**Kick-off: right-hand trigger shifter for 8-speed bicycles**

Makers of city and entry-level mountain bikes want a gear shifter with two sprung levers that work without the hand leaving the grip. We plan 500,000 a year, at no more than €7 each ex works, inner cable included.

**Fits**
- Flat handlebar, 22.2 mm. The clamp may take 20 mm of its length and is tightened with a 4 mm key.
- Standard inner cable, 1.2 x 2,100 mm, with a head 4.4 mm across and 4.5 mm long. The casing ends in a 6 mm ferrule.
- Sprung rear derailleur. From the smallest sprocket it needs 3.5 mm of cable for the first change, then 2.8 mm for each of the other six, all within 0.1 mm.

**Use**
- The thumb winds cable in, up to three gears in one push, with a lever swing of 85° at most. The forefinger lets out exactly one gear a stroke.
- With 50 N in the cable, the thumb needs no more than 20 N and the finger no more than 10 N.
- It survives 150 N in the cable, and hard pushes against the stops: 60 N from the thumb and 30 N from the finger, each at the middle of its touch surface.
- The rider reads the gear from above.
- Cable tension is trimmed by hand over at least 4 mm, and the setting stays put.
- An owner can fit a new inner cable without opening the housing.
- It lives in rain and road grit, but is never immersed.

**Limits**
- 145 x 90 x 65 mm with the levers at rest and the trim fully out, without the loose cable.
- 150 g with the cable.

**Our plant**
We make bicycle components in metal and plastic. No tool may have more than three side slides. Assembly is by hand, with no fitting or filing, and each mechanism must be tried before it is closed up.

---

Levels are heights from the underside of the bracket's deck, which is z = 0.

## What the derailleur and the hand ask

**1. Winding radius: 9 mm.** The cable pull sets the spool's steps: 22° gives 3.46 mm and 18° gives 2.83 mm. Seven steps make 130°.
- At 6 mm, each step is 27°. Three gears need 80° before any take-up, so the thumb lever passes its 85° limit.
- At 12 mm, a step is only 13.4°. To keep the 4.1 mm tooth pitch, the ratchet grows from 26 to 35 mm across, and little of the 90 mm width is left.

**2. Loads.** The cable turns the spool with 50 x 9 = 450 N·mm in use and 150 x 9 = 1,350 N·mm at worst. A 60 N thumb, 54 mm from the axis, gives 3,240 N·mm. At 12 mm radius that is 270 N on a tooth.

## Where the mechanism sits

**3. In front of the bar.** Hung below the bar, the clamp ring (30 mm) and the stack from deck to thumb pad (34 mm) use 64 of the 65 mm, with no room for a gear display. In front, the whole shifter is 58 mm high, and a display pod reaches back over the bar.

**4. One deck carries everything.** Spool, ratchet and thumb lever share a main post; the release lever and its pawl share a second post 17 mm away. If the posts ran between two halves of the housing, nothing could be tried until it was shut. Here the covers go on over the tried mechanism and come off without freeing it.

**5. Bracket: die-cast aluminium A380.** One casting forms clamp, deck, post seats, stops and adjuster lug, which serves the €7 aim. Zinc would weigh about 2.5 times as much. An M5 bolt at 4 N m pulls about 4,000 N; with its lever round the bar, the 12 mm wide ring carries 4,000 x 16/13 over 47 mm², or 105 MPa, about two thirds of the alloy's yield. Nylon would creep under that steady stress. A 15 mm ring would carry 85 MPa, but weigh 4 g more.

## Holding eight gears and letting go of one

**6. Steel ratchet on a plastic spool.** In a hard shift a tooth carries 1,350/12 = 113 N on about 1.9 mm², or 60 MPa. Acetal yields near 65 MPa, so acetal teeth have no margin. An all-steel spool needs machining that the price does not allow. A 1.5 mm ratchet plate therefore sits on keys of an acetal spool. One row of 16 teeth serves both pawls.

**7. Release pawl with two jaws.** A plain pawl, once lifted, lets the derailleur pull the spool through several gears. This pawl rocks like a clock's anchor: the catch jaw enters before the holding jaw leaves, the spool falls part of a step, and the lever's return gives the rest. The catch jaw's face leans so that it slips off a loaded tooth.

**8. Drive pawl that parks itself.** A ledge on the retainer plate holds the drive pawl about 0.5 mm outside the tooth tips at rest, so it cannot block a release. From gear 8 or any later gear, three gears take 70.4° of lever, and a little more for the jaw to drop in; the stroke is 76°.

**9. Thumb lever bearing.** The drive pawl pushes about 8 mm above the arm's mid-plane and tries to tilt it. The arm runs between hardened faces 17 mm across, with 0.2 mm of end play. In a 60 N push the pawl's 270 N tilts it with 2,160 N·mm, or 127 N at a face's rim. The lever spacer therefore needs its full width only at the face: 1.6 mm thick there, it bends at about 130 MPa, and above it steps down to 9 mm. A plain spacer would weigh 3.6 g more. An opening beside the bearing and a long keying slot take another 1.3 g out of the arm, and leave it at about 60 MPa.

## Reading, trimming and re-cabling

**10. Display.** A spiral cam on the spool moves a pointer 0.225° per degree. At the scale that is at least 3 mm a gear.

**11. Trim.** A hollow M6 x 1 stem takes the ferrule in a 6.1 mm seat. It is aluminium, as steel would add almost 4 g. A sprung knob clicks four times a turn, so each click is 0.25 mm.

**12. New cable.** In gear 8 the head's seat faces a 5 mm port, closed by a rubber plug. A funnel in the seat, two cheeks on the deck and the stem's countersunk end lead the cable out.

## Making 500,000 a year

- **Bracket:** cast with three slides, two at the ring and one for the bolt; then bored, reamed, tapped and painted. It needs draft and cored screw pilots.
- **Covers, case, port panel, scale (ABS); window (polycarbonate):** moulded, with even walls and bosses along the pull.
- **Spool, pointer, pawl bushing (acetal); knob (PA6); plug (EPDM):** moulded. The spool uses two slides, so groove and seat open along the cable.
- **Ratchet plate, release pawl (16MnCr5):** fine-blanked, case-hardened and zinc plated; rounded roots.
- **Lever arms, retainer plate (C45):** progressive dies, then hardened and coated. Glass-filled PA6 paddles are moulded over the arms, through keying holes.
- **Drive pawl, lever spacer, lever bushing:** pressed, sintered, hardened and oiled; plain outlines along the pressing.
- **Main post, release hub, pawl pin (C10C), stem (aluminium 6061):** cold-headed, which needs modest upsets; the stem is then anodised.
- **Seven springs:** coiled from stainless wire.
- **Bought:** cable, 3 x 20 dowel as release post, M5 x 20 bolt, M5 nut, five M2.5 thread-forming screws, clip.

## Assembly, open until it works

1. Make up the two levers and the adjuster.
2. Press both posts into the bracket.
3. Fit the release lever, its spring, the pawl bushing and the pawl's spring.
4. Add spool spring, spool, ratchet plate, release pawl and retainer plate.
5. Add lever spacer (wide face to the thumb lever), thumb spring and thumb lever; tighten the centre nut with thread-lock. Sliding pieces are greased as they go in; now try every gear.
6. Fit port panel, case and bottom cover.
7. Fit scale, pointer spring, pointer, window and top cover.
8. Screw in the adjuster, fit the clamp bolt, feed the cable and plug the port.

## Check against the brief

The model that follows still has the old release pawl and spring. Their change holds up its release for tooling.

| Target | Verdict |
|---|---|
| €7 | Not costed; to be worked out, cable included, before tooling. The single casting, moulded spool and single tooth row serve it |
| Bar, 20 mm of length, 4 mm key | Met: 22.2 mm bore, 12 mm wide, M5 socket bolt |
| Cable, head, ferrule | Met: 4.56 mm head seat, 6.1 mm ferrule seat |
| Cable pull | Met in nominal size: 3.46 mm, then 2.83 mm; scatter in production to be tested |
| Three gears within 85° | Met: 76° stroke |
| Hand stays on the grip | Not shown; the reach to both levers is to be tried on a bar with its grip, by small and large hands |
| One gear a release | Not yet met, and to be tested once the release pawl is changed; see below |
| Thumb 20 N | To be tested. The cable alone needs 450/54 = 8.3 N; about 15 N is estimated with springs and friction |
| Finger 10 N | To be tested; estimated at 5 to 7 N with the old pawl spring, and more with the stronger one |
| 150 N, 60 N, 30 N | To be tested. Spool stop 48 MPa, thumb stop tab 125 MPa |
| Gear read from above | Met by position: eight marks, without figures, under a window |
| Trim 4 mm, stays put | Travel met, about 5 mm; holding to be tested |
| New cable, housing closed | Path provided through the port; blind threading to be tested |
| Rain and grit | To be tested; covered, but not watertight |
| 145 x 90 x 65 mm | Met: about 130 x 80 x 58 mm with the trim out |
| 150 g | Not yet shown: by estimate 134 g of parts and 14 g of cable make 148 g, too close to call. First parts to be weighed; if they are over, the bracket must be thinned away from its ring. With a 15 mm ring, a steel stem, a plain lever spacer and a thumb arm without its openings it would be 13 g more, or 161 g. The clamp ring's thickness and the thumb lever's steel bearing faces are kept for strength |
| Three slides | Met: the bracket's die has the most, three |
| Hand assembly, no fitting | To be tested; radial slots in the retainer plate take up scatter between the posts |
| Tried before closing | Met: the shifting mechanism at step 5; the pointer can be tried at step 7, before its cover goes on |

**Weak spots, none of which I accept**
- The release depends on grease. With dry teeth (friction above an estimated 0.24 at 50 N, less at higher pull) the pawl may stay on its catch until the thumb next winds.
- With very slippery teeth, a springy finger that stops just at the trip point may drop more than one gear. To cure this and the sticking, the release pawl needs a catch face that leans less and a stronger spring, of thicker wire in fewer turns, as the coil already fills the height above the pawl; the two have to be worked out together and tried on dry and greased teeth, and the finger will have to push harder, within its 10 N.
- Only the lowest turn of the thumb spring runs round the lever spacer's wide face. The two above it may lean and rub on the thumb stop's tab, which is to be tried over the full stroke. If they do, an acetal sleeve round the spacer's 9 mm neck will centre them, for 0.7 g.
- A 10 N fingertip may press the window's far corner in by an estimated 1.3 mm. This stays open: the window, or the pod's floor under it, must be made stiffer there.

design.py (build123d, millimetres) builds the pieces and their assembly, and ends with product, the parts list, where each made piece names the folder of its shop programs. Its other words: bodies: what moves as one, the first standing still; joins: how the copies of a body hold; joints: a tree, each at 0 in the pose drawn; holds_by: the pair that keeps a setting, or hand, or load; stops: copies that meet at the end of a range; followers: pushed along until they touch; springs: their two ends; cables: drawn only; order: each copy with the way it comes from, and how far; show: about six seconds of the product at work; stands: false if it is held, hung or bolted down; mounted: what a wall, door or bench holds; comes_out: pulls right out; part_of: the larger machine; yearly: how many are made in a year; spec: the ratings, loads, sizes and flows of such a product. Part 1 of 2:

FILE: design.py
"""Right-hand 8-speed trigger shifter. The spool turns about Z, the cable leaves along -X; levels count from the deck's underside."""
from collections import namedtuple
from functools import cache
from math import acos, atan2, cos, degrees, hypot, radians, sin, sqrt, tan

from build123d import *


def polar(r, angle, *corner):
    return (r * cos(radians(angle)), r * sin(radians(angle)), *corner)


def turned(points, angle, origin=(0, 0)):
    """Points of a frame that stands at origin, turned by angle."""
    c, s = polar(1, angle)
    return [(origin[0] + x * c - y * s, origin[1] + x * s + y * c, *corner) for x, y, *corner in points]


# Indexing
CABLE_D, WIND_R, CABLE_Z = 1.2, 9, -7.6
HEAD_D, HEAD_L, HEAD_EDGE = 4.4, 4.5, 0.6  # standard shift cable head
FIRST_STEP, STEP = 22, 18
GEARS = [0, *(FIRST_STEP + STEP * k for k in range(7))]  # the spool's angle in gears 8 to 1
SPOOL_TURN, THUMB_STROKE, RELEASE_STROKE = GEARS[-1] + 4, 76, 15
TIP_R, ROOT_R, HOLD_AT = 13, 10.8, 38
TEETH = [HOLD_AT + 1, *(HOLD_AT - FIRST_STEP - STEP * k for k in range(15))]  # their radial faces; gear 8 lies on the stop, and the last seven serve the drive pawl
TOOTH = [(ROOT_R, 0, 0.4), (TIP_R, 0, 0.35), (TIP_R, 3.6, 0.45), (ROOT_R, 10.5, 0.5)]
RATCHET = [*(polar(r, face + a, corner) for face in sorted(TEETH) for r, a, corner in TOOTH), polar(ROOT_R + 0.3, 70, 9), polar(ROOT_R + 0.3, 100, 9)]
KEYS = [p for k, side in enumerate((3.2, 2, 2, 2)) for p in turned([(8, -2, 0.6), (8, side, 0.6), (5, side, 0.5), (2, 5, 0.5)], 90 * k)]  # one is wider on one side, so the plate fits one way only
RELEASE_POST, PUSH_X = (17, 0), 0.3  # where the lever's tab meets the pawl
# The holding jaw lies flat on a tooth and is drawn in a little. The catch jaw's hollow face leans at its friction angle: it slips off a loaded tooth, yet the spool cannot throw the lever back.
HOLD_JAW = [*turned([(15.2, 0, 1), (10.35, 0, 0.3)], HOLD_AT, (-RELEASE_POST[0], 0)), (-5.2, 6.75, 0.8)]
CATCH_JAW = [(-4.2, -10.3, 0.4), (-5.6, -9.8, 11), (-7, -9.1, 0.3), (-5.4, -13.5, 1)]
RELEASE_PAWL = [*HOLD_JAW, (-3.5, 2, 3), (-3.3, -2, 3), (-2.9, -6.5, 6), *CATCH_JAW, (-2, -12.6, 2), (PUSH_X, -8.5, 3), (PUSH_X, -4, 0.8),
                (3.6, -3.4, 2.6), (3.6, 3.6, 2.4), (PUSH_X, 3.6, 0.8), (PUSH_X, 6.2, 1.2)]
DRIVE_PAWL = [(-7.25, 8.8, 0.3), (-2.7, 7.6, 1), (-3.4, -3.4, 3.2), (3.4, -3.4, 3.3), (3.4, 2, 3), (-1.8, 11.6, 1.5)]  # its end lies flat on a tooth

# Levels, plates and pivots
DECK_Z, DECK_T, PLATE_T, THUMB_T, DRIVE_T = 32, 2.5, 1.5, 2, 3
RELEASE_Z, RATCHET_Z, RETAINER_Z, THUMB_Z = -1.7, -12.8, -14.5, -21.4  # undersides
POST_D, POST_BOSS_Z, POST_END_Z, PRESS = 7, 7, RETAINER_Z + PLATE_T, 0.02
STUD_D, STUD_PITCH, STUD_THREAD, STUD_END = 5, 0.8, -21, -26.5  # the main post's M5 end
RELEASE_POST_D, RELEASE_POST_L, RELEASE_SEAT = 3, 20, 4.5
HUB_D, HUB_BORE, HUB_Z, HUB_NECK, HUB_FLARE = 5, 3.07, -6.8, 4.4, 5.6  # the release lever's hub
PAWL_FLANGE_R, PAWL_FLANGE_T = 3.9, 0.8
PIN_D, COLLAR_D, RIVET_D, GROOVE_D, GROOVE_W = 3.5, 6.2, 4.5, 2.3, 0.65  # groove for a DIN 6799 clip
PIN_GROOVE, PLAY = RETAINER_Z + DRIVE_T + 0.15, 0.1
DRIVE_AT, TAKE_UP = 178, 16.4  # the drive pawl's place; degrees of the thumb lever until it meets a tooth
DRIVE_PIN = polar(17, DRIVE_AT)
JOURNAL_D, THRUST_D, FACE_T, SPACER_Z, NUT_Z = 9, 17, 1.6, THUMB_Z + THUMB_T + PLAY, THUMB_Z - 1.65
BUSHING_D, BUSHING_Z = JOURNAL_D - 0.16, THUMB_Z - PLAY
PEG_D, HOME_PEG = 3.4, (-2.7, 6)  # the release lever's stops, from its post
END_PEG = turned([(4.5 - PEG_D / 2, -9)], -RELEASE_STROKE)[0]
BLOCK_FROM, BLOCK_TO = -40, -27  # the spool's stop
PILLAR_D, SPIGOT_D, FRONT_SCREW = 7, 4.4, (5, 17)  # the pillar that keeps the retainer plate from turning

# Spool
SPOOL_TOP, FLANGE_Z, SPOOL_Z, SPOOL_R, FLANGE_R, STOP_R = -0.3, -3.3, RATCHET_Z + PLATE_T, 10.1, 9.6, 12.3
WELL_R, WELL_Z, HUB_R, POCKET_R, POCKET_Z = 8.3, -4.6, 5.2, 6.9, -9.8
SEAT_LUG = [(-7, -6, 0), (-4, -12.4, 2), (2.8, -12.4, 1), (2.8, -6, 0)]
END_LUG_R, END_LUG_ROOT, END_LUG_FROM, END_LUG_TO = 13.5, 1.2, 156, 360 + BLOCK_FROM - SPOOL_TURN  # meets the stop when fully wound
BUTTRESS = [polar(WIND_R, 115, 0), polar(END_LUG_R + 0.5, END_LUG_FROM - 8, 3), polar(END_LUG_R + 0.5, END_LUG_TO + 8, 3), polar(WIND_R, 225, 0)]  # leads the thumb's push from that lug into the drum
BLOCK = [polar(FLANGE_R + 0.4, BLOCK_FROM, END_LUG_ROOT), polar(14.3, BLOCK_FROM, 0), polar(14.3, BLOCK_TO, 0), polar(FLANGE_R + 0.4, BLOCK_TO, 0)]  # the deck's stop clears the lug's root

# Retainer plate and thumb arm
TAB_AT, TAB_W, TAB_R, TAB_L, BEND_R = 120, 7, 11.5, 6.7, 2.25
LEDGE = [polar(10.4, 27, 0.5), polar(13.6, 33, 0.6), polar(13.6, 43, 0.5), polar(10.2, 46.5, 0.5)]  # lifts the drive pawl off the teeth at rest
RETAINER = [(20.6, -3.5, 3.4), (20.6, 3.5, 3.4), (10.5, 8.5, 3), *turned([(4.2, 4.2, 4), (-4, 4.2, 4)], 0, FRONT_SCREW),
            *turned([(9.2, -7.5, 1), (9.2, 7, 3)], TAB_AT), *turned(LEDGE, DRIVE_AT), polar(10.8, 256, 9), polar(10.8, 302, 9)]
THUMB_ARM = [(55.6, -24.1, 2.5), (58.5, -18.8, 2.5), (24, 4.5, 15), *turned([(13.6, -TAB_W / 2, 0.5), (10.7, -TAB_W / 2, 0.4)], TAB_AT - THUMB_STROKE),
             polar(11.6, 62, 8), polar(11.6, 100, 9), *turned([(10.7, TAB_W / 2, 0.4), (13.6, TAB_W / 2, 0.5)], TAB_AT),
             *turned([(21.2, -3.2, 4.2), (21.2, 3.4, 4.2)], DRIVE_AT), (-4, -12.5, 12), (26, -9.3, 20)]
THUMB_SLOTS = [((42, -12.5), (47, -15.5), 3.6), ((17.2, -2.3), (17.2, -1.3), 7)]  # middle, end, width; the paddle's plastic runs through the first, and the second saves weight

# Thumb paddle
PADDLE = [(23, 12, 0.6), (21.8, 7, 5), (22, -10.9, 1), (28.6, -12.9, 6), (33.4, -19, 2), (62.5, -31.5, 1.5), (65.5, -29, 3), (61.3, -17.8, 16), (31, 5.8, 40)]
PADDLE_T, PIN_HOLE_D, THUMB_PIN_HOLES = 4, 2, [(30.6, -7.5), (54.2, -19.5)]
PAD_ORIGIN, PAD_ANGLE = (33.6, -19.7), -28
PAD_ROWS = [(-3, 1.8, 10, 1.5, -2.5), (0, 0.2, 10, 2.6, -7), (8, 0, 10, 3.5, -10.5), (18, 0, 10, 3.8, -11.4), (27, -0.1, 9.5, 3.6, -10.5), (31.5, -0.2, 7.5, 3, -8), (33, 0.6, 5.5, 2.2, -4.5)]  # along, set back, width, crest, depth

# Release lever; the arm's sizes run along and across it, from the post
ARM_ANGLE, ARM_MID, CRANK_FROM, CRANK_DROP, CRANK_ANGLE = 20, -6.6, 8.7, 3, 30
PUSH_TAB_X, PUSH_TAB_W, PUSH_TAB_Y, PUSH_TAB_L = -2.7, 5.3, -5.1, 10.9
PUSH_EDGE = [(PUSH_TAB_X, 5), (PUSH_X, 2), (PUSH_X, 0)]  # the tab narrows to where it meets the pawl: x, height over its tip
RELEASE_ARM = [(1.5, 7.2, 0.8), (-1, 7.2, 0.8), (-1, 3.9, 0.8), (-3.8, 1.8, 3), (-3.8, -1.2, 2), (PUSH_TAB_X, -2.8, 0), (4.5, -2.8, 0.8), (4.5, -10.7, 0.8),
               *turned([(15, -11, 0.5), (15, -9.2, 0.5), (43, -8.5, 10), (49.5, -7.9, 1), (49.5, -5.6, 1), (43, -4.6, 10), (15, -4, 0.5), (15, -2.2, 0.5), (6.5, -1.6, 1.2)], ARM_ANGLE),
               (4.6, 3.3, 1.5), (1.5, 3.9, 0.8)]
BLADE_ROWS = [(15, 0, 8.8, 8.2, 1.8, -1.8), (38.5, 0, 7.2, 6.6, 1.8, -1.8), (44.5, 0.5, 7, 2.8, 6, -8), (48.5, -0.1, 4.4, 2.6, 6.5, -9.5),
              (56.5, -0.8, 3.6, 2.2, 5.5, -9), (58.6, -0.8, 2.4, 1.6, 2.5, -6)]  # along, aside, width, width at the edges, top, bottom
RELEASE_PIN_HOLE, RELEASE_KEY = (34, -6.3), (24, ARM_MID)

# Clamp and neck, in the handlebar's frame
BAR_ANGLE, BAR_D, BAR_Y, BAR_Z = 10, 22.2, -41, 6  # 22.2 mm flat handlebar
RING_R, RING_X, RING_W, RING_EDGE = 15, 11, 12, 0.8
BOLT_Z, SLIT, BOLT_SEAT, LUG_ROOT, LUG_FOOT = BAR_Z - 16, 2.5, 9, 14, 10
BOLT, BOLT_D = Pos(RING_X + RING_W / 2, BAR_Y, BOLT_Z) * Rot(90, 0, 0), 5  # M5, tightened to 4 N m
SHELF_Z = 6.5
NECK = [(23, 0.6, 0.8), (8.9, -9, 10), (8, -20, 4), (11, -25, 1.5), (11, -36, 1), (23, -36, 1)]  # narrows to the ring's width
SPINE_ROWS = [(0, 20.5, 21.5, 4, 5.8), (-6, 15.5, 18.5, 5.8, 8), (-13, 14.6, 18, 6, 10.3), (-22, 15, 18.5, 9, 14.5), (-30, 15, 19, 14.5, 19.6),
              (-38, 17, 20, 19.8, 21.8), (-46.5, 19.5, 21, 18, 19.4)]  # y, x of foot and crest, z of foot and crest

# Deck
DECK_FRONT = 20.7
DECK = [(-31, -3.6, 1), (-31, -14.6, 1), (-19.5, -17.5, 3), (-19.5, -27.2, 4), (-9, -27.2, 6), (8, -18.5, 6), (20, -18.5, 1), (20.8, 2.5, 3), *turned([(17.8, DECK_FRONT, 15), (-2.5, DECK_FRONT, 8)], BAR_ANGLE)]
LUG_X, LUG_T, LUG_W, BOSS_D = -31, 6.5, 9.4, 5.5
REAR_SCREW, NOSE_SCREW, CASE_BOSS_Z, SPIGOT_Z = (-14.6, -23.9), (-27.2, -2.4), -8.5, RETAINER_Z + 0.1
PILOT_D, PILOT_L = 2.4, 6.5  # cored for the thread-forming screws
GUIDE_X, GUIDE_Z = -19.7, -9  # two cheeks lead a new cable to the adjuster, and stop its stem
CHEEKS = [[(0, 1.1, 0.5), (6.7, 2, 0.5), (6.7, 3.7, 0.5), (0, 3.2, 0.5)], [(0, -1.1, 0.5), (6.7, -3, 0.5), (6.7, -4.8, 0.5), (0, -3.2, 0.5)]]

WALL, DRAFT, SHELL_DRAFT, EDGE_R = 1.4, 1, 0.8, 1.2
FRONT = [(16.3, 23.4, 18), (-5.1, 23.4, 18), (-32.8, -2.6, 2), (-32.8, -16.5, 2), (-21.7, -19.3, 3.5), (-23.4, -32, 15), (-18.6, -46.2, 2), (-7, -48, 70), (13.1, -45.6, 2), (13.1, -36, 40)]
COVER = [*FRONT, (9.9, -19, 30), (10.6, -3.9, 12), (22.6, 4.6, 1.5)]
CASE = [*FRONT, (10, -20, 0), (23.2, -15.5, 4), (23.2, 1.4, 10)]
CROWN_ROWS = [(-50, 19, 24.8, 22.5), (-40, 20.5, 26, 23.5), (-30, 18.5, 24.8, 22), (-20, 11, 20.3, 17), (-9, 4, 15.7, 12), (3, 3, 12.3, 8.5), (15.6, 2, 9.5, 6.5)]  # y, heights left, middle and right
SCOOP_AT, SCOOP_R = (-35.5, -18, 26), 20
COVER_SCREWS = [((-19.3, 3.4), 5, 5.8), ((5.2, -14.7), 12, 6.6)]  # place, top of the deck's boss, recess
WINDOW = [(7.5, -20.5, 1), (-13.2, -21.3, 3), (-15.4, -29, 4), (-20.2, -31.4, 1.2), (-16.8, -44.1, 1), (-7, -45.6, 60), (10.7, -43.5, 1), (10.7, -36, 40)]
RIM_DROP, WINDOW_POST, WINDOW_POST_D = 3, (3.5, -21), 3.6  # the window's front rim lies over a post of the deck
CASE_Z, ARCH_R, PORT_X, PORT_D, NOSE_X, NOSE_D = -17.8, 11.8, 23.2, 5, -34.6, 13
DISH_AT, DISH_R, DISH_WALL, DISH_Z = (-4.3, -3.3), 19.8, 1.1, -28.4
GAP = [(5, -11.6, 1), (18, -11.6, 0.5), (18, -14, 0.8), (30, -14, 1), (30, 10, 1), (17, 10, 0.8), (17, 8.4, 0.5), (5, 8.4, 1)]  # lets the case pass the thumb lever
PANEL_Z = RELEASE_Z - 0.4
LAPS = [(18.3, -18, -12.1, PANEL_Z), (15, 8.2, 12, 0)]  # the port panel's ribs behind the case's wall: from x, from y, to y, top

# Indicator
PIVOT, PIVOT_D, POINTER_Z, POINTER_AT, POINTER_RATIO, TICK_R = (-12.5, 2), 3, 6, -93, 0.225, 43.3
TAIL, TAIL_AT, FOLLOWER_D, POINTER_TOP, PIVOT_BOSS_D = 6, 50, 2.4, 8.2, 5.2
POINTER_ARM = [(1.8, POINTER_Z), (7, POINTER_Z), (26, 13.3), (35.5, 21.2), (44, 21.2), (44, 22.2), (34.6, 22.2), (25, 15.2), (7, 8), (1.8, 8)]
SCALE = [(-17, -37.8, 0.5), (-16.1, -42.8, 0.5), (-3.3, -44.3, 45), (9.2, -39.2, 0.5), (4.4, -30.3, 0.5), (-6.5, -37.2, 28)]
SCALE_Z, SCALE_T, SCALE_PEGS, SCALE_PEG_D = BAR_Z + ARCH_R + WALL + 0.1, 1, [(-10, -39.3), (2.5, -36)], 2
SCALE_RIBS, RIB_R = (-86, -70), POINTER_ARM[4][0] + 0.9  # clear of the pointer's tip

# Barrel adjuster, along its axis from the knob's inner end
KNOB_D, KNOB_L, NECK_D, NECK_L, LUG_R, LUG_AT, LUGS = 10.6, 14.5, 9.4, 1.4, 7.2, 8.3, 6
COLLAR_L = 3  # the knob steps down before its neck
NIB, CLICKS = 0.5, 4  # ribs on the knob's end drop into notches in the nose
STEM_D, STEM_HEX, STEM_HEAD, STEM_END, STEM_TIP = 6, 7.5, 7, 16, -15  # M6; the knob slides on the hexagon
STEM_BORE, STEM_MOUTH = 2.5, 4.5
ADJUST, ADJUST_OUT = 5, 12  # travel with the thread fully engaged, and until it comes out
FERRULE_D, FERRULE_DEPTH = 6.1, 7  # seat for the 6 mm ferrule of 4 mm shift casing
COIL_D, COIL_WIRE, COIL_L = 7.5, 0.7, STEM_HEAD - NECK_L

# Spare cable
HANK_AT, HANK_R, HANK_ANGLE, HANK_SPREAD, HANK_DROP, HANK_TURNS = (-98, -43), (48.5, 38), 21, 2.5, 18, 7

# Torsion springs. hand: 1 for a right-hand coil; low and high: its legs; preload in degrees.
# A leg is hooked into a hole or over an edge at its point, or (hook 0) lies against a peg there.
Leg = namedtuple("Leg", "at z hook peg", defaults=(0, 0))
Spring = namedtuple("Spring", "wire r turns hand low high preload")
SPOOL_SPRING = Spring(0.7, 7.4, 4, -1, Leg(polar(7.8, 50), -4, 2.2), Leg(polar(7.8, -55), -0.6, 2.6), 75)
THUMB_SPRING = Spring(1, 10, 2, -1, Leg(polar(10.6, 5), -18.6, 5), Leg(polar(10.6, -15), -15.5, 2.4), 55)
LEVER_SPRING = Spring(1.1, 3.3, 2, -1, Leg(HOME_PEG, -6.2, peg=PEG_D - 0.2), Leg((2.05, 4.7), -2.9, 2.6), 20)
PAWL_SPRING = Spring(0.9, 3.2, 2, 1, Leg((PUSH_X + 0.45, 4.9), -10.8, 2), Leg(HOME_PEG, -8.1, peg=PEG_D - 0.25), 31)
DRIVE_SPRING = Spring(0.5, 3.6, 6, -1, Leg((-5.5, 1), -19, 2.2), Leg((2.2, 4.65), -15, 3), 80)
POINTER_SPRING = Spring(0.4, 3, 3, 1, Leg(tuple(Vector(COVER_SCREWS[0][0]) - Vector(PIVOT))[:2], 2.75, peg=BOSS_D + 0.4), Leg(polar(TAIL, TAIL_AT), 4.4, peg=FOLLOWER_D + 0.1), 60)
HOOK_R = 1.2  # in wire diameters
UP = (Align.CENTER, Align.CENTER, Align.MIN)


class Outline(BaseSketchObject):
    """A polygon of (x, y, corner radius), with its sides set in by inset."""

    def __init__(self, corners, inset=0, mode=Mode.ADD):
        points = [Vector(c[:2]) for c in corners]
        way = 1 if sum(a.cross(b).Z for a, b in zip(points, points[1:] + points)) > 0 else -1
        bends = []
        for before, at, after, (*_, r) in zip(points[-1:] + points, points, points[1:] + points, corners):
            u, v = (before - at).normalized(), (after - at).normalized()
            half, inward, convex = acos(u.dot(v)) / 2, (u + v).normalized(), way if v.cross(u).Z > 0 else -way
            at += inward * (convex * inset / sin(half))
            r = max(r - convex * inset, min(r, 0.25))
            bends.append([at + u * (r / tan(half)), at + inward * (r / sin(half) - r), at + v * (r / tan(half))] if r else [at])
        arcs = [Edge.make_three_point_arc(*bend) for bend in bends if len(bend) > 1]
        sides = [Edge.make_line(a[-1], b[0]) for a, b in zip(bends, bends[1:] + bends)]
        super().__init__(Face(Wire(sides + arcs)), mode=mode)


def prism(corners, z0, z1, inset=0, draft=0):
    """An outline that narrows by draft from z0 to z1."""
    with BuildPart() as part:
        for z in (z0, z1) if draft else (z0,):
            with BuildSketch(Plane.XY.offset(z)):
                Outline(corners, inset + abs(z - z0) * tan(radians(draft)))
        loft(ruled=True) if draft else extrude(amount=z1 - z0)
    return part.part


def boss(at, d, z0, z1, draft=DRAFT):
    """A round boss, peg or core pin that narrows from z0 to z1."""
    return Pos(at) * lathe([(0, z0), (d / 2, z0), (d / 2 - abs(z1 - z0) * tan(radians(draft)), z1), (0, z1)])


def sector(r0, r1, a0, a1, z0, z1):
    with BuildPart() as part:
        with BuildSketch(Plane.XZ.rotated((0, 0, a0))):
            Polygon((r0, z0), (r1, z0), (r1, z1), (r0, z1), align=None)
        revolve(revolution_arc=a1 - a0)
    return part.part


def lathe(profile):
    """A round piece from its (radius, z) outline."""
    with BuildPart() as part:
        with BuildSketch(Plane.XZ):
            Polygon(*profile, align=None)
        revolve()
    return part.part


def drilled(d, depth, core, deep):
    """A blind hole up from z = 0: reamed or tapped to depth, drilled deeper."""
    return lathe([(0, 0), (d / 2, 0), (d / 2, depth), (core / 2, depth), (core / 2, deep), (0, deep + 0.3 * core)])


def bent_tab(plane, width, depth):
    """A tab of the plates' thickness, bent down from plane's origin (on the plate's underside) toward its x."""
    outer = BEND_R + PLATE_T
    with BuildPart() as part:
        with BuildSketch(plane):
            Outline([(-0.3, 0, 0), (BEND_R, 0, BEND_R), (BEND_R, -depth, 0), (outer, -depth, 0), (outer, PLATE_T, outer), (-0.3, PLATE_T, 0)])
        extrude(amount=width / 2, both=True)
    return part.part


def wall_edges(part):
    """Where a shell's upright walls meet its top or bottom."""
    walls = part.faces().filter_by(lambda f: abs(f.normal_at().Z) < 0.05)
    return [e for e in walls.edges() if abs(e.center().Z) > 1 and abs((e % 0.5).Z) < 0.9]


def follower_at(turn):
    """The pointer's pin when the spool has turned so far."""
    return turned([(TAIL, 0)], TAIL_AT + POINTER_RATIO * turn, PIVOT)[0]

def hook_hole(s, leg, d, origin=(0, 0), angle=0):
    """A hole whose wall the leg's hook bears on."""
    side = s.hand if leg is s.high else -s.hand
    return turned([leg.at], angle + side * degrees((d / 2 - 0.65 * s.wire) / hypot(*leg.at)), origin)[0], d


def neck_pockets():
    return (prism([(11, -14.5, 2), (14, -25.6, 2), (20.3, -25.6, 2), (20.3, -14.5, 2)], 0, 4, draft=3)
            + prism([(16.2, -20.5, 1.5), (16.2, -25.1, 1.5), (19.9, -25.1, 1.5), (19.9, -20.5, 1.5)], 4, 8.5, draft=3))


def bolt_core():
    """Forms the head's seat and the clearance in the rear lug, and the pilot in the front one."""
    return BOLT * lathe([(0, -LUG_ROOT), (1.75, -LUG_ROOT), (2, 0), (2.75, 0), (2.9, BOLT_SEAT), (4.5, BOLT_SEAT), (4.9, 30), (0, 30)])

def clamp():
    """Ring, bolt lugs and neck as cast, in the handlebar's frame."""
    lug_z, side = BOLT_Z - 6.5, Plane.YZ.offset(RING_X)
    with BuildPart() as neck:
        with BuildSketch(Plane.YZ):
            Outline([(3, 0, 0), (3, SHELF_Z, 0), (-14.5, SHELF_Z, 2), (-23, 10, 1), (-27, 10.3, 3), (-32, 15, 0), (-32, 0, 0)])
        extrude(amount=30)
        add(prism(NECK, 0, 22, draft=DRAFT), mode=Mode.INTERSECT)
    with BuildPart() as spine:
        for y, foot, crest, low, top in SPINE_ROWS:
            with BuildSketch(Plane.XZ.offset(-y)):
                Outline([(foot, 1, 0), (23.3, 1, 0), (23.3, top, 1.2), (crest, top, 1), (foot, low, 0)])
        loft()
        add(prism([*NECK[:3], (8, -50, 1), (23, -50, 1)], 0, 22, draft=DRAFT), mode=Mode.INTERSECT)
    with BuildPart() as part:
        with BuildSketch(side):
            with Locations((BAR_Y, BAR_Z)):
                Circle(RING_R)
            Outline([(BAR_Y - LUG_ROOT, 1, 0), (BAR_Y - LUG_FOOT, lug_z, 1), (BAR_Y + LUG_FOOT, lug_z, 1), (BAR_Y + LUG_ROOT, 1, 0)])
        extrude(amount=RING_W)
        fillet(part.faces().filter_by(Axis.X).edges(), RING_EDGE)
        add([neck.part, spine.part])
        with BuildSketch(Plane.XZ.offset(-BAR_Y).shift_origin((0, BAR_Y, BAR_Z))):  # the cored bore, with a lead-in at each end
            Polygon((RING_X - 1, 0), (RING_X - 1, 12.7), (RING_X + 0.85, 10.85), (RING_X + RING_W / 2, 10.65), (RING_X + RING_W - 0.85, 10.85), (RING_X + RING_W + 1, 12.7), (RING_X + RING_W + 1, 0), align=None)
        revolve(axis=Axis((0, BAR_Y, BAR_Z), (1, 0, 0)), mode=Mode.SUBTRACT)
        with BuildSketch(side), Locations((BAR_Y, lug_z)):  # slit
            Trapezoid(SLIT + 0.3, 16, 90 - DRAFT, align=(Align.CENTER, Align.MIN))
        extrude(amount=RING_W, mode=Mode.SUBTRACT)
        add(bolt_core(), mode=Mode.SUBTRACT)
    return part.part


@cache
def bracket_casting():
    home_peg, end_peg = turned([HOME_PEG, END_PEG], 0, RELEASE_POST)
    with BuildPart() as part:
        add(prism(DECK, 0, DECK_T, draft=2))
        add(clamp().rotate(Axis.Z, BAR_ANGLE))
        add(neck_pockets().rotate(Axis.Z, BAR_ANGLE), mode=Mode.SUBTRACT)
        add([boss((0, 0), 11.5, DECK_T, POST_BOSS_Z, 2), boss(RELEASE_POST, 8, DECK_T, SHELF_Z + 0.3, 2)])
        add([boss(at, BOSS_D + 0.4, DECK_T, top) for at, top, _ in COVER_SCREWS])
        add([boss(REAR_SCREW, BOSS_D + 0.4, 0, CASE_BOSS_Z), boss(FRONT_SCREW, PILLAR_D, 0, POST_END_Z), boss(FRONT_SCREW, SPIGOT_D, POST_END_Z, SPIGOT_Z)])
        add([boss(PIVOT, PIVOT_BOSS_D, DECK_T, POINTER_Z), boss(WINDOW_POST, WINDOW_POST_D, 0, 22) & crown(RIM_DROP + PLAY)])
        add([boss(home_peg, PEG_D + 0.04, 0, -9.9), boss(end_peg, PEG_D + 0.04, 0, -2.2), prism(BLOCK, -2.8, 0)])
        y0, y1, low = -WIND_R - LUG_W / 2, -WIND_R + LUG_W / 2, CABLE_Z - LUG_W / 2
        add(prism([(LUG_X, y0, 1), (LUG_X + LUG_T, y0, 1), (LUG_X + LUG_T, y1, 1), (LUG_X, y1, 1)], 0, low, draft=DRAFT))  # carries the adjuster
        with BuildSketch(Plane.XZ.offset(WIND_R)):  # its gusset
            Polygon((LUG_X + 1, 0), (LUG_X + 1, -3.8), (LUG_X + LUG_T, -3.8), (-14, 0), align=None)
        extrude(amount=LUG_W / 2 - 1.2, both=True)
        add([prism(turned(cheek, 0, (GUIDE_X, -WIND_R)), 0, GUIDE_Z, draft=DRAFT) for cheek in CHEEKS])
        add([boss((0, 0), POST_D - 0.5, POST_BOSS_Z, 0, 2), boss(*hook_hole(SPOOL_SPRING, SPOOL_SPRING.high, 2.5), DECK_T, 0)], mode=Mode.SUBTRACT)
        add([boss(at, PILOT_D, top, max(top - PILOT_L, 0)) for at, top, _ in COVER_SCREWS], mode=Mode.SUBTRACT)
        add([boss(at, PILOT_D, z, z + PILOT_L) for at, z in ((FRONT_SCREW, SPIGOT_Z), (REAR_SCREW, CASE_BOSS_Z))], mode=Mode.SUBTRACT)
        with BuildSketch():  # slot for the pointer's pin
            SlotArc(Edge.make_three_point_arc(*(follower_at(SPOOL_TURN * k / 2) for k in range(3))), FOLLOWER_D + 1)
        extrude(amount=DECK_T, mode=Mode.SUBTRACT)
    return part.part


def make_bracket():
    with BuildPart() as part:
        add(bracket_casting())
        with Locations(Rot(0, 0, BAR_ANGLE)):
            with Locations(Pos(RING_X + RING_W / 2, BAR_Y, BAR_Z) * Rot(0, 90, 0)):
                Cylinder(BAR_D / 2, RING_W + 2, mode=Mode.SUBTRACT)
            with Locations(BOLT):
                Cylinder(BOLT_D / 2, 2 * LUG_ROOT, mode=Mode.SUBTRACT)
        with Locations(Pos(LUG_X + LUG_T / 2, -WIND_R, CABLE_Z) * Rot(0, 90, 0)):  # M6 for the adjuster
            Cylinder(STEM_D / 2, LUG_T + 2, mode=Mode.SUBTRACT)
        add([boss((0, 0), POST_D, 0, POST_BOSS_Z, 0), boss(PIVOT, PIVOT_D, 0, POINTER_Z, 0)], mode=Mode.SUBTRACT)
        add(Pos(RELEASE_POST) * drilled(RELEASE_POST_D - PRESS, RELEASE_SEAT + 0.1, RELEASE_POST_D - 0.1, RELEASE_SEAT + 0.6), mode=Mode.SUBTRACT)
    return part.part


@cache
def crown(drop=0):
    """All that lies under the cover's top, lowered by drop."""
    with BuildPart() as part:
        for y, left, middle, right in CROWN_ROWS:
            with BuildSketch(Plane.XZ.offset(-y)):
                with BuildLine():
                    arc = ThreePointArc((-36, left - drop), (0, middle - drop), (26, right - drop))
                    Polyline(arc @ 1, (26, -10), (-36, -10), arc @ 0)
                make_face()
        loft()
        extrude(part.faces().sort_by(Axis.Y)[-1], amount=11, dir=(0, 2, -1))  # the bevelled front
    return part.part


@cache
def bar_room(grow=0):
    """The room that the pod leaves for the handlebar."""
    r = ARCH_R + grow
    with BuildPart() as part:
        with BuildSketch(Plane.YZ.rotated((0, 0, BAR_ANGLE))):
            Outline([(BAR_Y + r + 0.5, -24, 0), (BAR_Y + r - 0.2, BAR_Z + r, r), (-70, BAR_Z + r, 0), (-70, -24, 0)])
        extrude(amount=50, both=True)
    return part.part


def scoop(grow=0):
    """The hollow between the nose and the pod."""
    return Solid.make_sphere(SCOOP_R + grow, Plane(SCOOP_AT, x_dir=(-1, 0, 0), z_dir=(0, 1, 0)))


@cache
def cover_form(inset=0):
    with BuildPart() as part:
        add(prism(COVER, 0, 28, inset, SHELL_DRAFT))
        add(crown(1.2 * inset), mode=Mode.INTERSECT)
        add(scoop(inset), mode=Mode.SUBTRACT)
        if not inset:
            fillet(wall_edges(part), EDGE_R)
    return part.part


def over_deck():
    """The cover's rim steps over the deck beside the neck."""
    return prism(DECK, 0, DECK_T + 0.2, -0.2) + boss(RELEASE_POST, 8.5, DECK_T + 0.2, SHELF_Z + 0.5)


def make_top_cover():
    with BuildPart() as part:
        add(cover_form())
        add(cover_form(WALL), mode=Mode.SUBTRACT)
        for at, top, recess in COVER_SCREWS:
            add(boss(at, recess + 2.6, 22, top) & cover_form(WALL / 2))
            add([boss(at, recess + 0.2, 22, top + WALL, 0.6), boss(at, 2.8, top, 22, 0)], mode=Mode.SUBTRACT)
        add(boss(PIVOT, 4, 12, POINTER_TOP + 0.2) & cover_form(WALL / 2))  # keeps the pointer down
        add([prism(WINDOW, 14, 28), bar_room(), over_deck()], mode=Mode.SUBTRACT)
    return part.part


@cache
def under_window():
    """The window stands on the pod's floor at the rear, and lets the pointer in at the front."""
    return bar_room(WALL) + (crown(RIM_DROP) & prism([(-35, -5, 0), (-35, -40, 0), (25, -30, 0), (25, -5, 0)], -5, 28))


def make_window():
    with BuildPart() as part:
        add(prism(WINDOW, 12, 28, 0.15) & crown())
        add(prism(WINDOW, 12, 28, -0.5, SHELL_DRAFT) & crown(1.2 * WALL + 0.05) - scoop(WALL + 0.05))  # rim under the cover's frame
        add([prism(WINDOW, 12, 28, 0.8, SHELL_DRAFT) & crown(1.5), under_window()], mode=Mode.SUBTRACT)
        for angle in SCALE_RIBS:  # keep the scale on its pegs
            add(Pos(PIVOT) * sector(RIB_R, 50, angle, angle + 1.2, SCALE_Z + SCALE_T + 0.1, 28) & prism(WINDOW, 12, 28, 0.4) & crown(0.5))
    return part.part


def make_scale():
    with BuildPart() as part:
        add(prism(SCALE, 0, SCALE_T))
        with BuildSketch(Plane.XY.offset(SCALE_T)):
            with Locations([Pos(PIVOT) * Rot(0, 0, POINTER_AT + POINTER_RATIO * turn) * Pos(TICK_R, 0) for turn in GEARS]):
                SlotOverall(2.4, 0.8)
        extrude(amount=-0.3, mode=Mode.SUBTRACT)
        add([boss(at, SCALE_PEG_D - 0.1, 0, -2, 0) for at in SCALE_PEGS])
    return part.part


def make_pointer():
    pin = polar(TAIL, TAIL_AT - POINTER_AT)
    with BuildPart() as part:
        with BuildSketch(Plane.XZ):
            Polygon(*POINTER_ARM, align=None)
        extrude(amount=1.1, both=True)
        add(prism([(0, -1.5, 0), (45, -0.6, 0), (45, 0.6, 0), (0, 1.5, 0)], 0, 25), mode=Mode.INTERSECT)
        add([boss((0, 0), PIVOT_BOSS_D - 0.2, POINTER_Z, POINTER_TOP, 0), boss((0, 0), PIVOT_D - 0.08, POINTER_Z, 0.1, 0)])  # hub and axle
        with BuildSketch(Plane.XY.offset(POINTER_Z)):
            SlotCenterPoint((pin[0] / 2, pin[1] / 2), pin, 3.2)
        extrude(amount=1.5)
        add(boss(pin, FOLLOWER_D + 0.1, POINTER_Z, FLANGE_Z + 0.8, 0.55))
    return part.part


@cache
def case_form(inset=0):
    with BuildPart() as part:
        add(prism(CASE, 0, CASE_Z - 1, inset, DRAFT))
        add(bar_room(inset), mode=Mode.SUBTRACT)
        with BuildSketch(Plane.XZ.rotated((0, 0, -45))):  # the underside rises to the nose and the rear
            Outline([(0, 1, 0), (0, CASE_Z + inset, 0), (30 - inset / 3, CASE_Z + inset, 14 - inset), (45, CASE_Z + 12 + 1.3 * inset, 0), (45, 1, 0)])
        revolve(mode=Mode.INTERSECT)
        if not inset:
            fillet(wall_edges(part), 1.5)
    return part.part


def gap(inset=0):
    return prism(GAP, CASE_Z - 1, 1, inset, -DRAFT)


def thumb_slot():
    return sector(10, 30, -48, 112, THUMB_Z - 0.6, CASE_Z)


def lever_slot():
    return prism([(17, -16, 0), (40, -16, 0), (40, 7.6, 0), (17, 7.6, 0)], PANEL_Z, 0)


def opening():
    return boss(DISH_AT, 2 * (DISH_R - DISH_WALL) - 1, CASE_Z, CASE_Z + WALL, 0)


def nibs(r0, r1):
    """The adjuster's click ribs and their notches, between two radii."""
    with BuildPart() as part:
        with BuildSketch(Plane.YZ.offset(r0)):
            Polygon((-NIB - 0.3, 0), (-0.3, -NIB), (0.3, -NIB), (NIB + 0.3, 0), align=None)
        extrude(amount=r1 - r0)
    return [part.part.rotate(Axis.Z, 360 * k / CLICKS) for k in range(CLICKS)]


def make_case():
    nose = Pos(NOSE_X, -WIND_R, CABLE_Z) * Rot(0, -90, 0)
    with BuildPart() as part:
        add(case_form())
        add(nose * boss((0, 0), NOSE_D, 0, -2.6, 0))
        fillet(part.faces().sort_by(Axis.X)[0].edges(), 0.8)
        add(case_form(WALL), mode=Mode.SUBTRACT)
        add((bar_room(WALL) - bar_room()) & prism(COVER, 0, 28, WALL + 0.2, SHELL_DRAFT))  # the pod's floor
        add([boss(at, 4.4, SCALE_Z - 4, SCALE_Z) - bar_room(WALL / 2) for at in SCALE_PEGS])
        add([boss(at, SCALE_PEG_D, 12, SCALE_Z, 0) for at in SCALE_PEGS], mode=Mode.SUBTRACT)
        add([opening(), gap()], mode=Mode.SUBTRACT)
        tower = turned([(-4.2, -4.2, 4), (4.2, -4.2, 4), (4.2, 8, 0), (-4.2, 8, 0)], 0, FRONT_SCREW)
        add([prism(tower, CASE_Z + WALL / 2, RETAINER_Z, draft=DRAFT) & case_form(WALL / 4), boss(REAR_SCREW, 6.2, CASE_Z, CASE_BOSS_Z), boss(NOSE_SCREW, 5.6, CASE_Z, CASE_Z + 5.2)])
        add([boss(FRONT_SCREW, 5.7, CASE_Z, RETAINER_Z - WALL), boss(FRONT_SCREW, 2.8, CASE_Z, 0, 0), boss(REAR_SCREW, 3, CASE_Z, 0, 0.6), boss(NOSE_SCREW, 2.1, CASE_Z, CASE_Z + 5.2, 0.5)], mode=Mode.SUBTRACT)
        add([nose * cut for cut in (boss((0, 0), STEM_D + 0.6, 0, -5, 0), *nibs(2, NECK_D / 2 + 0.4))], mode=Mode.SUBTRACT)
    return part.part


def make_port_panel():
    """Closes the gap. Its ribs stand on the case's floor, behind the wall; its shoulders meet the floor's edge."""
    with BuildPart() as part:
        add((case_form() - case_form(WALL)) & gap(PLAY))
        lap = (prism(CASE, 0, CASE_Z, WALL / 2, DRAFT) - prism(CASE, 0, CASE_Z, 1.8 * WALL, DRAFT)) & (case_form(WALL + PLAY) + gap(PLAY))
        add([lap & prism([(x, y0, 0), (25, y0, 0), (25, y1, 0), (x, y1, 0)], CASE_Z + WALL / 2, top, draft=DRAFT / 2) for x, y0, y1, top in LAPS])
        add([opening(), lever_slot()], mode=Mode.SUBTRACT)
        with Locations(Pos(0, -WIND_R, CABLE_Z) * Rot(0, 90, 0)):
            Cylinder(PORT_D / 2, 30, align=UP, mode=Mode.SUBTRACT)
    return part.part


def make_bottom_cover():
    with BuildPart() as part:
        add(boss(DISH_AT, 2 * DISH_R, CASE_Z, DISH_Z, 2))
        fillet(part.faces().sort_by(Axis.Z)[0].edges(), 2.5)
        with BuildSketch(Plane.XY.offset(CASE_Z)):
            for at in (REAR_SCREW, NOSE_SCREW):
                SlotCenterPoint((Vector(DISH_AT) + Vector(at)) / 2, at, 6.6)
        extrude(amount=-WALL)
        add(boss(DISH_AT, 2 * (DISH_R - DISH_WALL), CASE_Z, DISH_Z + WALL, 2), mode=Mode.SUBTRACT)
        add([thumb_slot(), *(boss(at, 2.8, DISH_Z, CASE_Z, 0) for at in (REAR_SCREW, NOSE_SCREW))], mode=Mode.SUBTRACT)
    return part.part


def make_port_plug():
    r, end = PORT_D / 2 + 0.15, -WALL - 1.6  # the rubber is squeezed in its hole, and its bead folds into the hollow
    return lathe([(0, 1.2), (r + 0.7, 1.2), (r + 1, 0.9), (r + 1, 0), (r, 0), (r, -WALL - 0.1), (r + 0.35, -WALL - 0.3), (r - 0.3, end), (r - 1.2, end), (r - 1.3, 0), (0, 0)])


def cable_groove(reach=15):
    r, flare = WIND_R - CABLE_D / 2, 0.05 * (reach - WIND_R)
    with BuildPart() as part:
        with BuildSketch(Plane.YZ):
            Polygon((r, CABLE_Z - 0.65), (reach, CABLE_Z - 0.7 - flare), (reach, CABLE_Z + 0.7 + flare), (r, CABLE_Z + 0.65), align=None)
        revolve(revolution_arc=180)
    return part.part


def head_seat(reach=15):
    """Its floor is a funnel that leads a new cable into the groove."""
    r, floor = HEAD_D / 2 + 0.08, HEAD_D / 2 - HEAD_EDGE
    return Plane((-HEAD_L / 2, -WIND_R, CABLE_Z), z_dir=(1, 0, 0)) * lathe([(0, 0.4 - floor), (0.4, 0.4 - floor), (r, r - floor), (r + reach / 100, reach), (0, reach)])

def make_spool():
    pins = [turned([follower_at(turn)], -turn)[0] for turn in range(-4, SPOOL_TURN + 5, 12)]
    cam = [polar(hypot(x, y) - FOLLOWER_D / 2, degrees(atan2(y, x))) for x, y in pins]
    with BuildPart() as part:
        with BuildSketch(Plane.XY.offset(FLANGE_Z)):
            with BuildLine():
                Spline(cam)
                RadiusArc(cam[-1], polar(STOP_R, BLOCK_TO), STOP_R)
                Polyline(polar(STOP_R, BLOCK_TO), (0, 0), cam[0])
            make_face()
            Circle(FLANGE_R)
        extrude(amount=SPOOL_TOP - FLANGE_Z)
        add([sector(9, END_LUG_R, END_LUG_FROM, END_LUG_TO, FLANGE_Z, SPOOL_TOP), prism(BUTTRESS, FLANGE_Z, CABLE_Z, draft=DRAFT)])
        add([boss((0, 0), 2 * SPOOL_R, FLANGE_Z, SPOOL_Z), prism(SEAT_LUG, FLANGE_Z, SPOOL_Z + 0.6, draft=DRAFT), prism(KEYS, SPOOL_Z, RATCHET_Z - 0.1, 0.08)])
        fillet(part.edges().filter_by(Axis.Z).sort_by_distance(polar(FLANGE_R, END_LUG_TO, SPOOL_TOP))[0], END_LUG_ROOT)
        add(boss((0, 0), 2 * WELL_R + 0.2, SPOOL_TOP, WELL_Z) - boss((0, 0), 2 * HUB_R, WELL_Z, SPOOL_TOP), mode=Mode.SUBTRACT)  # spring well
        with BuildSketch(Plane.XY.offset(WELL_Z)):  # coring
            for start in (-35, 68, 155):
                SlotArc(Edge.make_circle((HUB_R + POCKET_R) / 2 + 0.1, start_angle=start, end_angle=start + 65), POCKET_R - HUB_R)
        extrude(amount=POCKET_Z - WELL_Z, taper=DRAFT, mode=Mode.SUBTRACT)
        add([boss(SPOOL_SPRING.low.at, 1.1, WELL_Z + 1, WELL_Z - 2, 0), cable_groove(), head_seat()], mode=Mode.SUBTRACT)
        add(boss((0, 0), POST_D, 0, POST_END_Z, 0), mode=Mode.SUBTRACT)
    return part.part


def plate(corners, thickness, holes, slots=()):
    with BuildPart() as part:
        with BuildSketch():
            Outline(corners)
            for at, d in holes:
                with Locations(at):
                    Circle(d / 2, mode=Mode.SUBTRACT)
            for at, end, width in slots:
                SlotCenterPoint(at, end, width, mode=Mode.SUBTRACT)
        extrude(amount=thickness)
    return part.part

RETAINER_HOLES = [((0, 0), STUD_D + PLAY), hook_hole(THUMB_SPRING, THUMB_SPRING.high, 1.8)]
RETAINER_SLOTS = [(Vector(at), Vector(at) + Vector(at).normalized() * 0.25, width) for at, width in ((RELEASE_POST, RELEASE_POST_D + PLAY), (FRONT_SCREW, SPIGOT_D + 0.25))]  # radial
THUMB_HOLES = [((0, 0), JOURNAL_D), (DRIVE_PIN, RIVET_D),
               hook_hole(THUMB_SPRING, THUMB_SPRING.low, 2.4), hook_hole(DRIVE_SPRING, DRIVE_SPRING.low, 2.4, DRIVE_PIN, DRIVE_AT)]
RELEASE_HOLES = [((0, 0), HUB_NECK), (turned([RELEASE_KEY], ARM_ANGLE)[0], 2)]


def make_ratchet_plate():
    with BuildPart() as part:
        with BuildSketch():
            Outline(RATCHET)
            Outline(KEYS, mode=Mode.SUBTRACT)
        extrude(amount=PLATE_T)
    return part.part


def make_release_pawl():
    return plate(RELEASE_PAWL, PLATE_T, [((0, 0), RELEASE_POST_D + PLAY)])


def make_drive_pawl():
    return plate(DRIVE_PAWL, DRIVE_T, [((0, 0), PIN_D + PLAY)])


def make_retainer_plate():
    with BuildPart() as part:
        add(plate(RETAINER, PLATE_T, RETAINER_HOLES, RETAINER_SLOTS))
        add(bent_tab(Plane.XZ.shift_origin((TAB_R - BEND_R, 0, 0)), TAB_W, TAB_L).rotate(Axis.Z, TAB_AT))
    return part.part


def make_thumb_arm():
    return plate(THUMB_ARM, THUMB_T, THUMB_HOLES, THUMB_SLOTS)


def pad_groove():  # cored under the crest
    return prism(turned([(3, 3.2, 0.9), (28, 3.2, 0.9), (28, 5.3, 0.9), (3, 5.3, 0.9)], PAD_ANGLE, PAD_ORIGIN), -8, 1, draft=DRAFT)


def make_thumb_paddle():
    with BuildPart() as pad:
        for along, back, width, crest, depth in PAD_ROWS:
            with BuildSketch(Plane.YZ.offset(along)), Locations((back, 0)):
                Outline([(0, 0, 0), (0.5, depth, 1), (3, depth, 1), (3.5, -1, 0), (width, -1, 0), (width, 1.2, 0), (width / 2, crest + 0.2, 1.5), (0.4, crest, 1.3)])
        loft()
    with BuildPart() as part:
        add(prism(PADDLE, -PADDLE_T / 2, PADDLE_T / 2))
        fillet(part.faces().filter_by(Axis.Z).edges(), 0.5)
        with Locations(Pos(PAD_ORIGIN) * Rot(0, 0, PAD_ANGLE)):
            add(pad.part)
        add(pad_groove(), mode=Mode.SUBTRACT)
        add([boss(at, PIN_HOLE_D, -4, 4, 0) for at in THUMB_PIN_HOLES], mode=Mode.SUBTRACT)  # left by the pins that hold the arm in the mould
        add(Pos(0, 0, -THUMB_T / 2) * make_thumb_arm(), mode=Mode.SUBTRACT)
    return part.part


def make_release_arm():
    run, shift = CRANK_DROP / tan(radians(CRANK_ANGLE)), PLATE_T * tan(radians(CRANK_ANGLE / 2))
    a, b, outer = CRANK_FROM, CRANK_FROM + run, BEND_R + PLATE_T
    with BuildPart() as part:
        with BuildSketch(Plane.XZ.rotated((0, 0, ARM_ANGLE))):
            Outline([(-10, 0, 0), (a - shift, 0, BEND_R), (b - shift, -CRANK_DROP, outer), (55, -CRANK_DROP, 0),
                     (55, PLATE_T - CRANK_DROP, 0), (b, PLATE_T - CRANK_DROP, BEND_R), (a, PLATE_T, outer), (-10, PLATE_T, 0)])
        extrude(amount=15, both=True)
        add(Pos(0, 0, -5) * plate(RELEASE_ARM, 10, RELEASE_HOLES), mode=Mode.INTERSECT)
        root = Plane((PUSH_TAB_X + PUSH_TAB_W / 2, PUSH_TAB_Y + BEND_R, 0), x_dir=(0, -1, 0), z_dir=(-1, 0, 0))
        add(bent_tab(root, PUSH_TAB_W, PUSH_TAB_L))  # pushes the release pawl
        with BuildSketch(Plane.XZ), Locations((0, -PUSH_TAB_L)):
            Polygon(*PUSH_EDGE, (PUSH_TAB_X, 0), align=None)
        extrude(amount=10, both=True, mode=Mode.SUBTRACT)
        add(lathe([(0, PLATE_T - HUB_FLARE / 2), (HUB_FLARE / 2, PLATE_T), (0, PLATE_T)]), mode=Mode.SUBTRACT)  # countersunk for the hub
    return part.part


def arm_in_paddle():
    return Pos(0, 0, CRANK_DROP - PLATE_T / 2) * Rot(0, 0, -ARM_ANGLE) * make_release_arm()


def make_release_paddle():
    with BuildPart() as part:
        for along, aside, width, edge, top, bottom in BLADE_ROWS:
            with BuildSketch(Plane.YZ.offset(along)), Locations((ARM_MID + aside, 0)):
                Outline([(width / 2, 0, 0), (edge / 2, top, 0.7), (-edge / 2, top, 0.7), (-width / 2, 0, 0), (-edge / 2, bottom, 0.7), (edge / 2, bottom, 0.7)])
        loft(ruled=True)
        add(boss(RELEASE_PIN_HOLE, PIN_HOLE_D, -4, 4, 0), mode=Mode.SUBTRACT)
        add(arm_in_paddle(), mode=Mode.SUBTRACT)
    return part.part


def main_post_outline(thread_d=STUD_D):
    seat, journal, stud, blank, top = (POST_D + PRESS) / 2, (POST_D - PLAY) / 2, STUD_D / 2, thread_d / 2, POST_BOSS_Z + 1.5
    return [(0, STUD_END), (blank, STUD_END), *[(blank, STUD_THREAD), (stud, STUD_THREAD)] * (blank < stud), (stud, POST_END_Z), (journal, POST_END_Z),
            (journal, 0), (seat, 0.3), (seat, POST_BOSS_Z), (5, POST_BOSS_Z), (5, top - 0.3), (4.7, top), (0, top)]


def make_main_post():
    return lathe(main_post_outline())


def release_hub_outline(riveted):
    """The outside, from the lower end up. Riveting flares the neck into the arm's countersink."""
    r, neck, flare, top = HUB_D / 2, HUB_NECK / 2, HUB_FLARE / 2, RELEASE_Z + PLATE_T
    end = [(neck, top + neck - flare), (flare, top), (flare, top + 0.15)] if riveted else [(neck, top + 0.67)]
    return [(r, HUB_Z), (r, RELEASE_Z - 0.6), (r + 0.6, RELEASE_Z - 0.6), (r + 0.6, RELEASE_Z), (neck, RELEASE_Z), *end]


def make_release_hub(riveted=True):
    outside, bore = release_hub_outline(riveted), HUB_BORE / 2
    return lathe([(bore, HUB_Z), *outside, (bore, outside[-1][1])])


def make_pawl_bushing():
    """Its flange parts the two springs on the release post."""
    bore, under, end = RELEASE_POST_D / 2 + PLAY, HUB_Z - PAWL_FLANGE_T, RATCHET_Z + PLATE_T + 0.05
    return lathe([(bore, HUB_Z), (PAWL_FLANGE_R, HUB_Z), (PAWL_FLANGE_R, under), (2.45, under), (2.4, end), (bore, end)])


def pawl_pin_outline(riveted):
    r, top, head, high, pin, end = RIVET_D / 2 - 0.03, THUMB_Z + THUMB_T, COLLAR_D / 2, 1.2, PIN_D / 2, PIN_GROOVE + GROOVE_W + 1.2
    tail = [(0, THUMB_Z - high), (head, THUMB_Z - high), (head, THUMB_Z), (r, THUMB_Z)] if riveted else [(x, THUMB_Z - high * (head / r) ** 2) for x in (0, r)]
    return [*tail, (r, top), (head, top), (head, RETAINER_Z - 0.2), (pin + 0.25, RETAINER_Z - 0.05), (pin, RETAINER_Z + 0.1), (pin, end - 0.2), (pin - 0.2, end), (0, end)]


def make_pawl_pin(riveted=True):
    with BuildPart() as part:
        add(lathe(pawl_pin_outline(riveted)))
        with Locations((0, 0, PIN_GROOVE)):
            add(make_tube(2 * PIN_D, GROOVE_D, GROOVE_W), mode=Mode.SUBTRACT)
    return part.part


def make_lever_spacer():
    """Full width only at the face that the thumb arm runs on."""
    bore, neck, face, high = (STUD_D + PLAY) / 2, JOURNAL_D / 2, THRUST_D / 2, RETAINER_Z - SPACER_Z
    return lathe([(bore, 0), (face, 0), (face, FACE_T), (neck, FACE_T), (neck, high), (bore, high)])


def make_lever_bushing():
    """The thumb arm turns on it, between its flange and the spacer."""
    bore, journal, flange = (STUD_D + PLAY) / 2, BUSHING_D / 2, THRUST_D / 2
    return lathe([(bore, SPACER_Z), (journal, SPACER_Z), (journal, BUSHING_Z), (flange, BUSHING_Z), (flange, NUT_Z), (bore, NUT_Z)])


def hexagon(across, corner=0):
    return [polar(across / sqrt(3), 60 * k, corner) for k in range(6)]


def make_adjuster_stem():
    seat, bore, mouth, floor = FERRULE_D / 2, STEM_BORE / 2, STEM_MOUTH / 2, STEM_END - FERRULE_DEPTH
    with BuildPart() as part:
        add([boss((0, 0), STEM_D, STEM_TIP, STEM_HEAD, 0), prism(hexagon(STEM_HEX), STEM_HEAD, STEM_END)])
        add(lathe([(0, STEM_TIP), (mouth, STEM_TIP), (bore, STEM_TIP + mouth - bore), (bore, floor), (seat, floor), (seat, STEM_END), (0, STEM_END)]), mode=Mode.SUBTRACT)
    return part.part


def make_adjuster_knob():
    r, neck, bore = KNOB_D / 2, NECK_D / 2, STEM_D / 2 + 0.15
    with BuildPart() as part:
        add(lathe([(bore, 0), (neck, 0), (neck, NECK_L - 0.6), (r - 0.3, NECK_L - 0.4), (r - 0.3, COLLAR_L), (r - 0.06, COLLAR_L), (r, LUG_AT), (r - 0.1, KNOB_L - 0.6), (r - 0.35, KNOB_L), (bore, KNOB_L)]))
        with BuildPart(mode=Mode.PRIVATE) as lug:
            for x, wide, long in ((r - 0.6, 3.8, 6.2), (LUG_R, 2.8, 2.6)):
                with BuildSketch(Plane.YZ.offset(x)), Locations((0, LUG_AT)):
                    RectangleRounded(wide, long, 0.6)
            loft()
        with PolarLocations(0, LUGS):
            add(lug.part)
        add(prism(hexagon(STEM_HEX + 0.15, 0.4), NECK_L, KNOB_L, draft=-0.55), mode=Mode.SUBTRACT)
        add(nibs(bore + 0.2, neck - 0.1))
    return part.part


def spring_legs(s):
    """Angle at which the coil starts, degrees of coil, and the lengths of the low and the high leg."""
    angles, lengths = [], []
    for leg, side in ((s.low, s.hand), (s.high, -s.hand)):
        reach, aside = hypot(*leg.at), s.r + (0 if leg.hook else (leg.peg + s.wire) / 2)
        angles.append(degrees(atan2(leg.at[1], leg.at[0]) + side * acos(aside / reach)))
        lengths.append(sqrt(reach**2 - aside**2) + (0 if leg.hook else 1))
    return angles[0], round(s.hand * (angles[1] - angles[0]) % 360) + 360 * s.turns, *lengths


def spring_ends(s):
    """The low and the high leg's points, from the coil to the tip."""
    start, wrap, *lengths = spring_legs(s)
    ends = []
    for leg, angle, length, side in zip((s.low, s.high), (start, start + s.hand * wrap), lengths, (-1, 1)):
        root = Vector(polar(s.r, angle, leg.z))
        knee = root + Vector(polar(length, angle + 90 * s.hand * side))
        ends.append([root, knee] + [knee + Vector(0, 0, side * leg.hook)] * bool(leg.hook))
    return ends


def make_torsion_spring(s):
    start, wrap, *_ = spring_legs(s)
    low, high = spring_ends(s)
    arcs = 2 * (wrap // 60)
    with BuildPart() as part:
        with BuildLine() as wire:
            turn = Line(low[1], low[0], mode=Mode.PRIVATE)
            for k in range(1, arcs + 1):
                turn = TangentArc(turn @ 1, polar(s.r, start + s.hand * wrap * k / arcs, s.low.z + (s.high.z - s.low.z) * k / arcs), tangent=turn % 1)
            for leg in (low, high):
                FilletPolyline(leg, radius=HOOK_R * s.wire) if len(leg) > 2 else Line(leg)
        with BuildSketch(Plane(low[-1], z_dir=low[-2] - low[-1])):
            Circle(s.wire / 2)
        sweep(path=wire.wire())
    return part.part
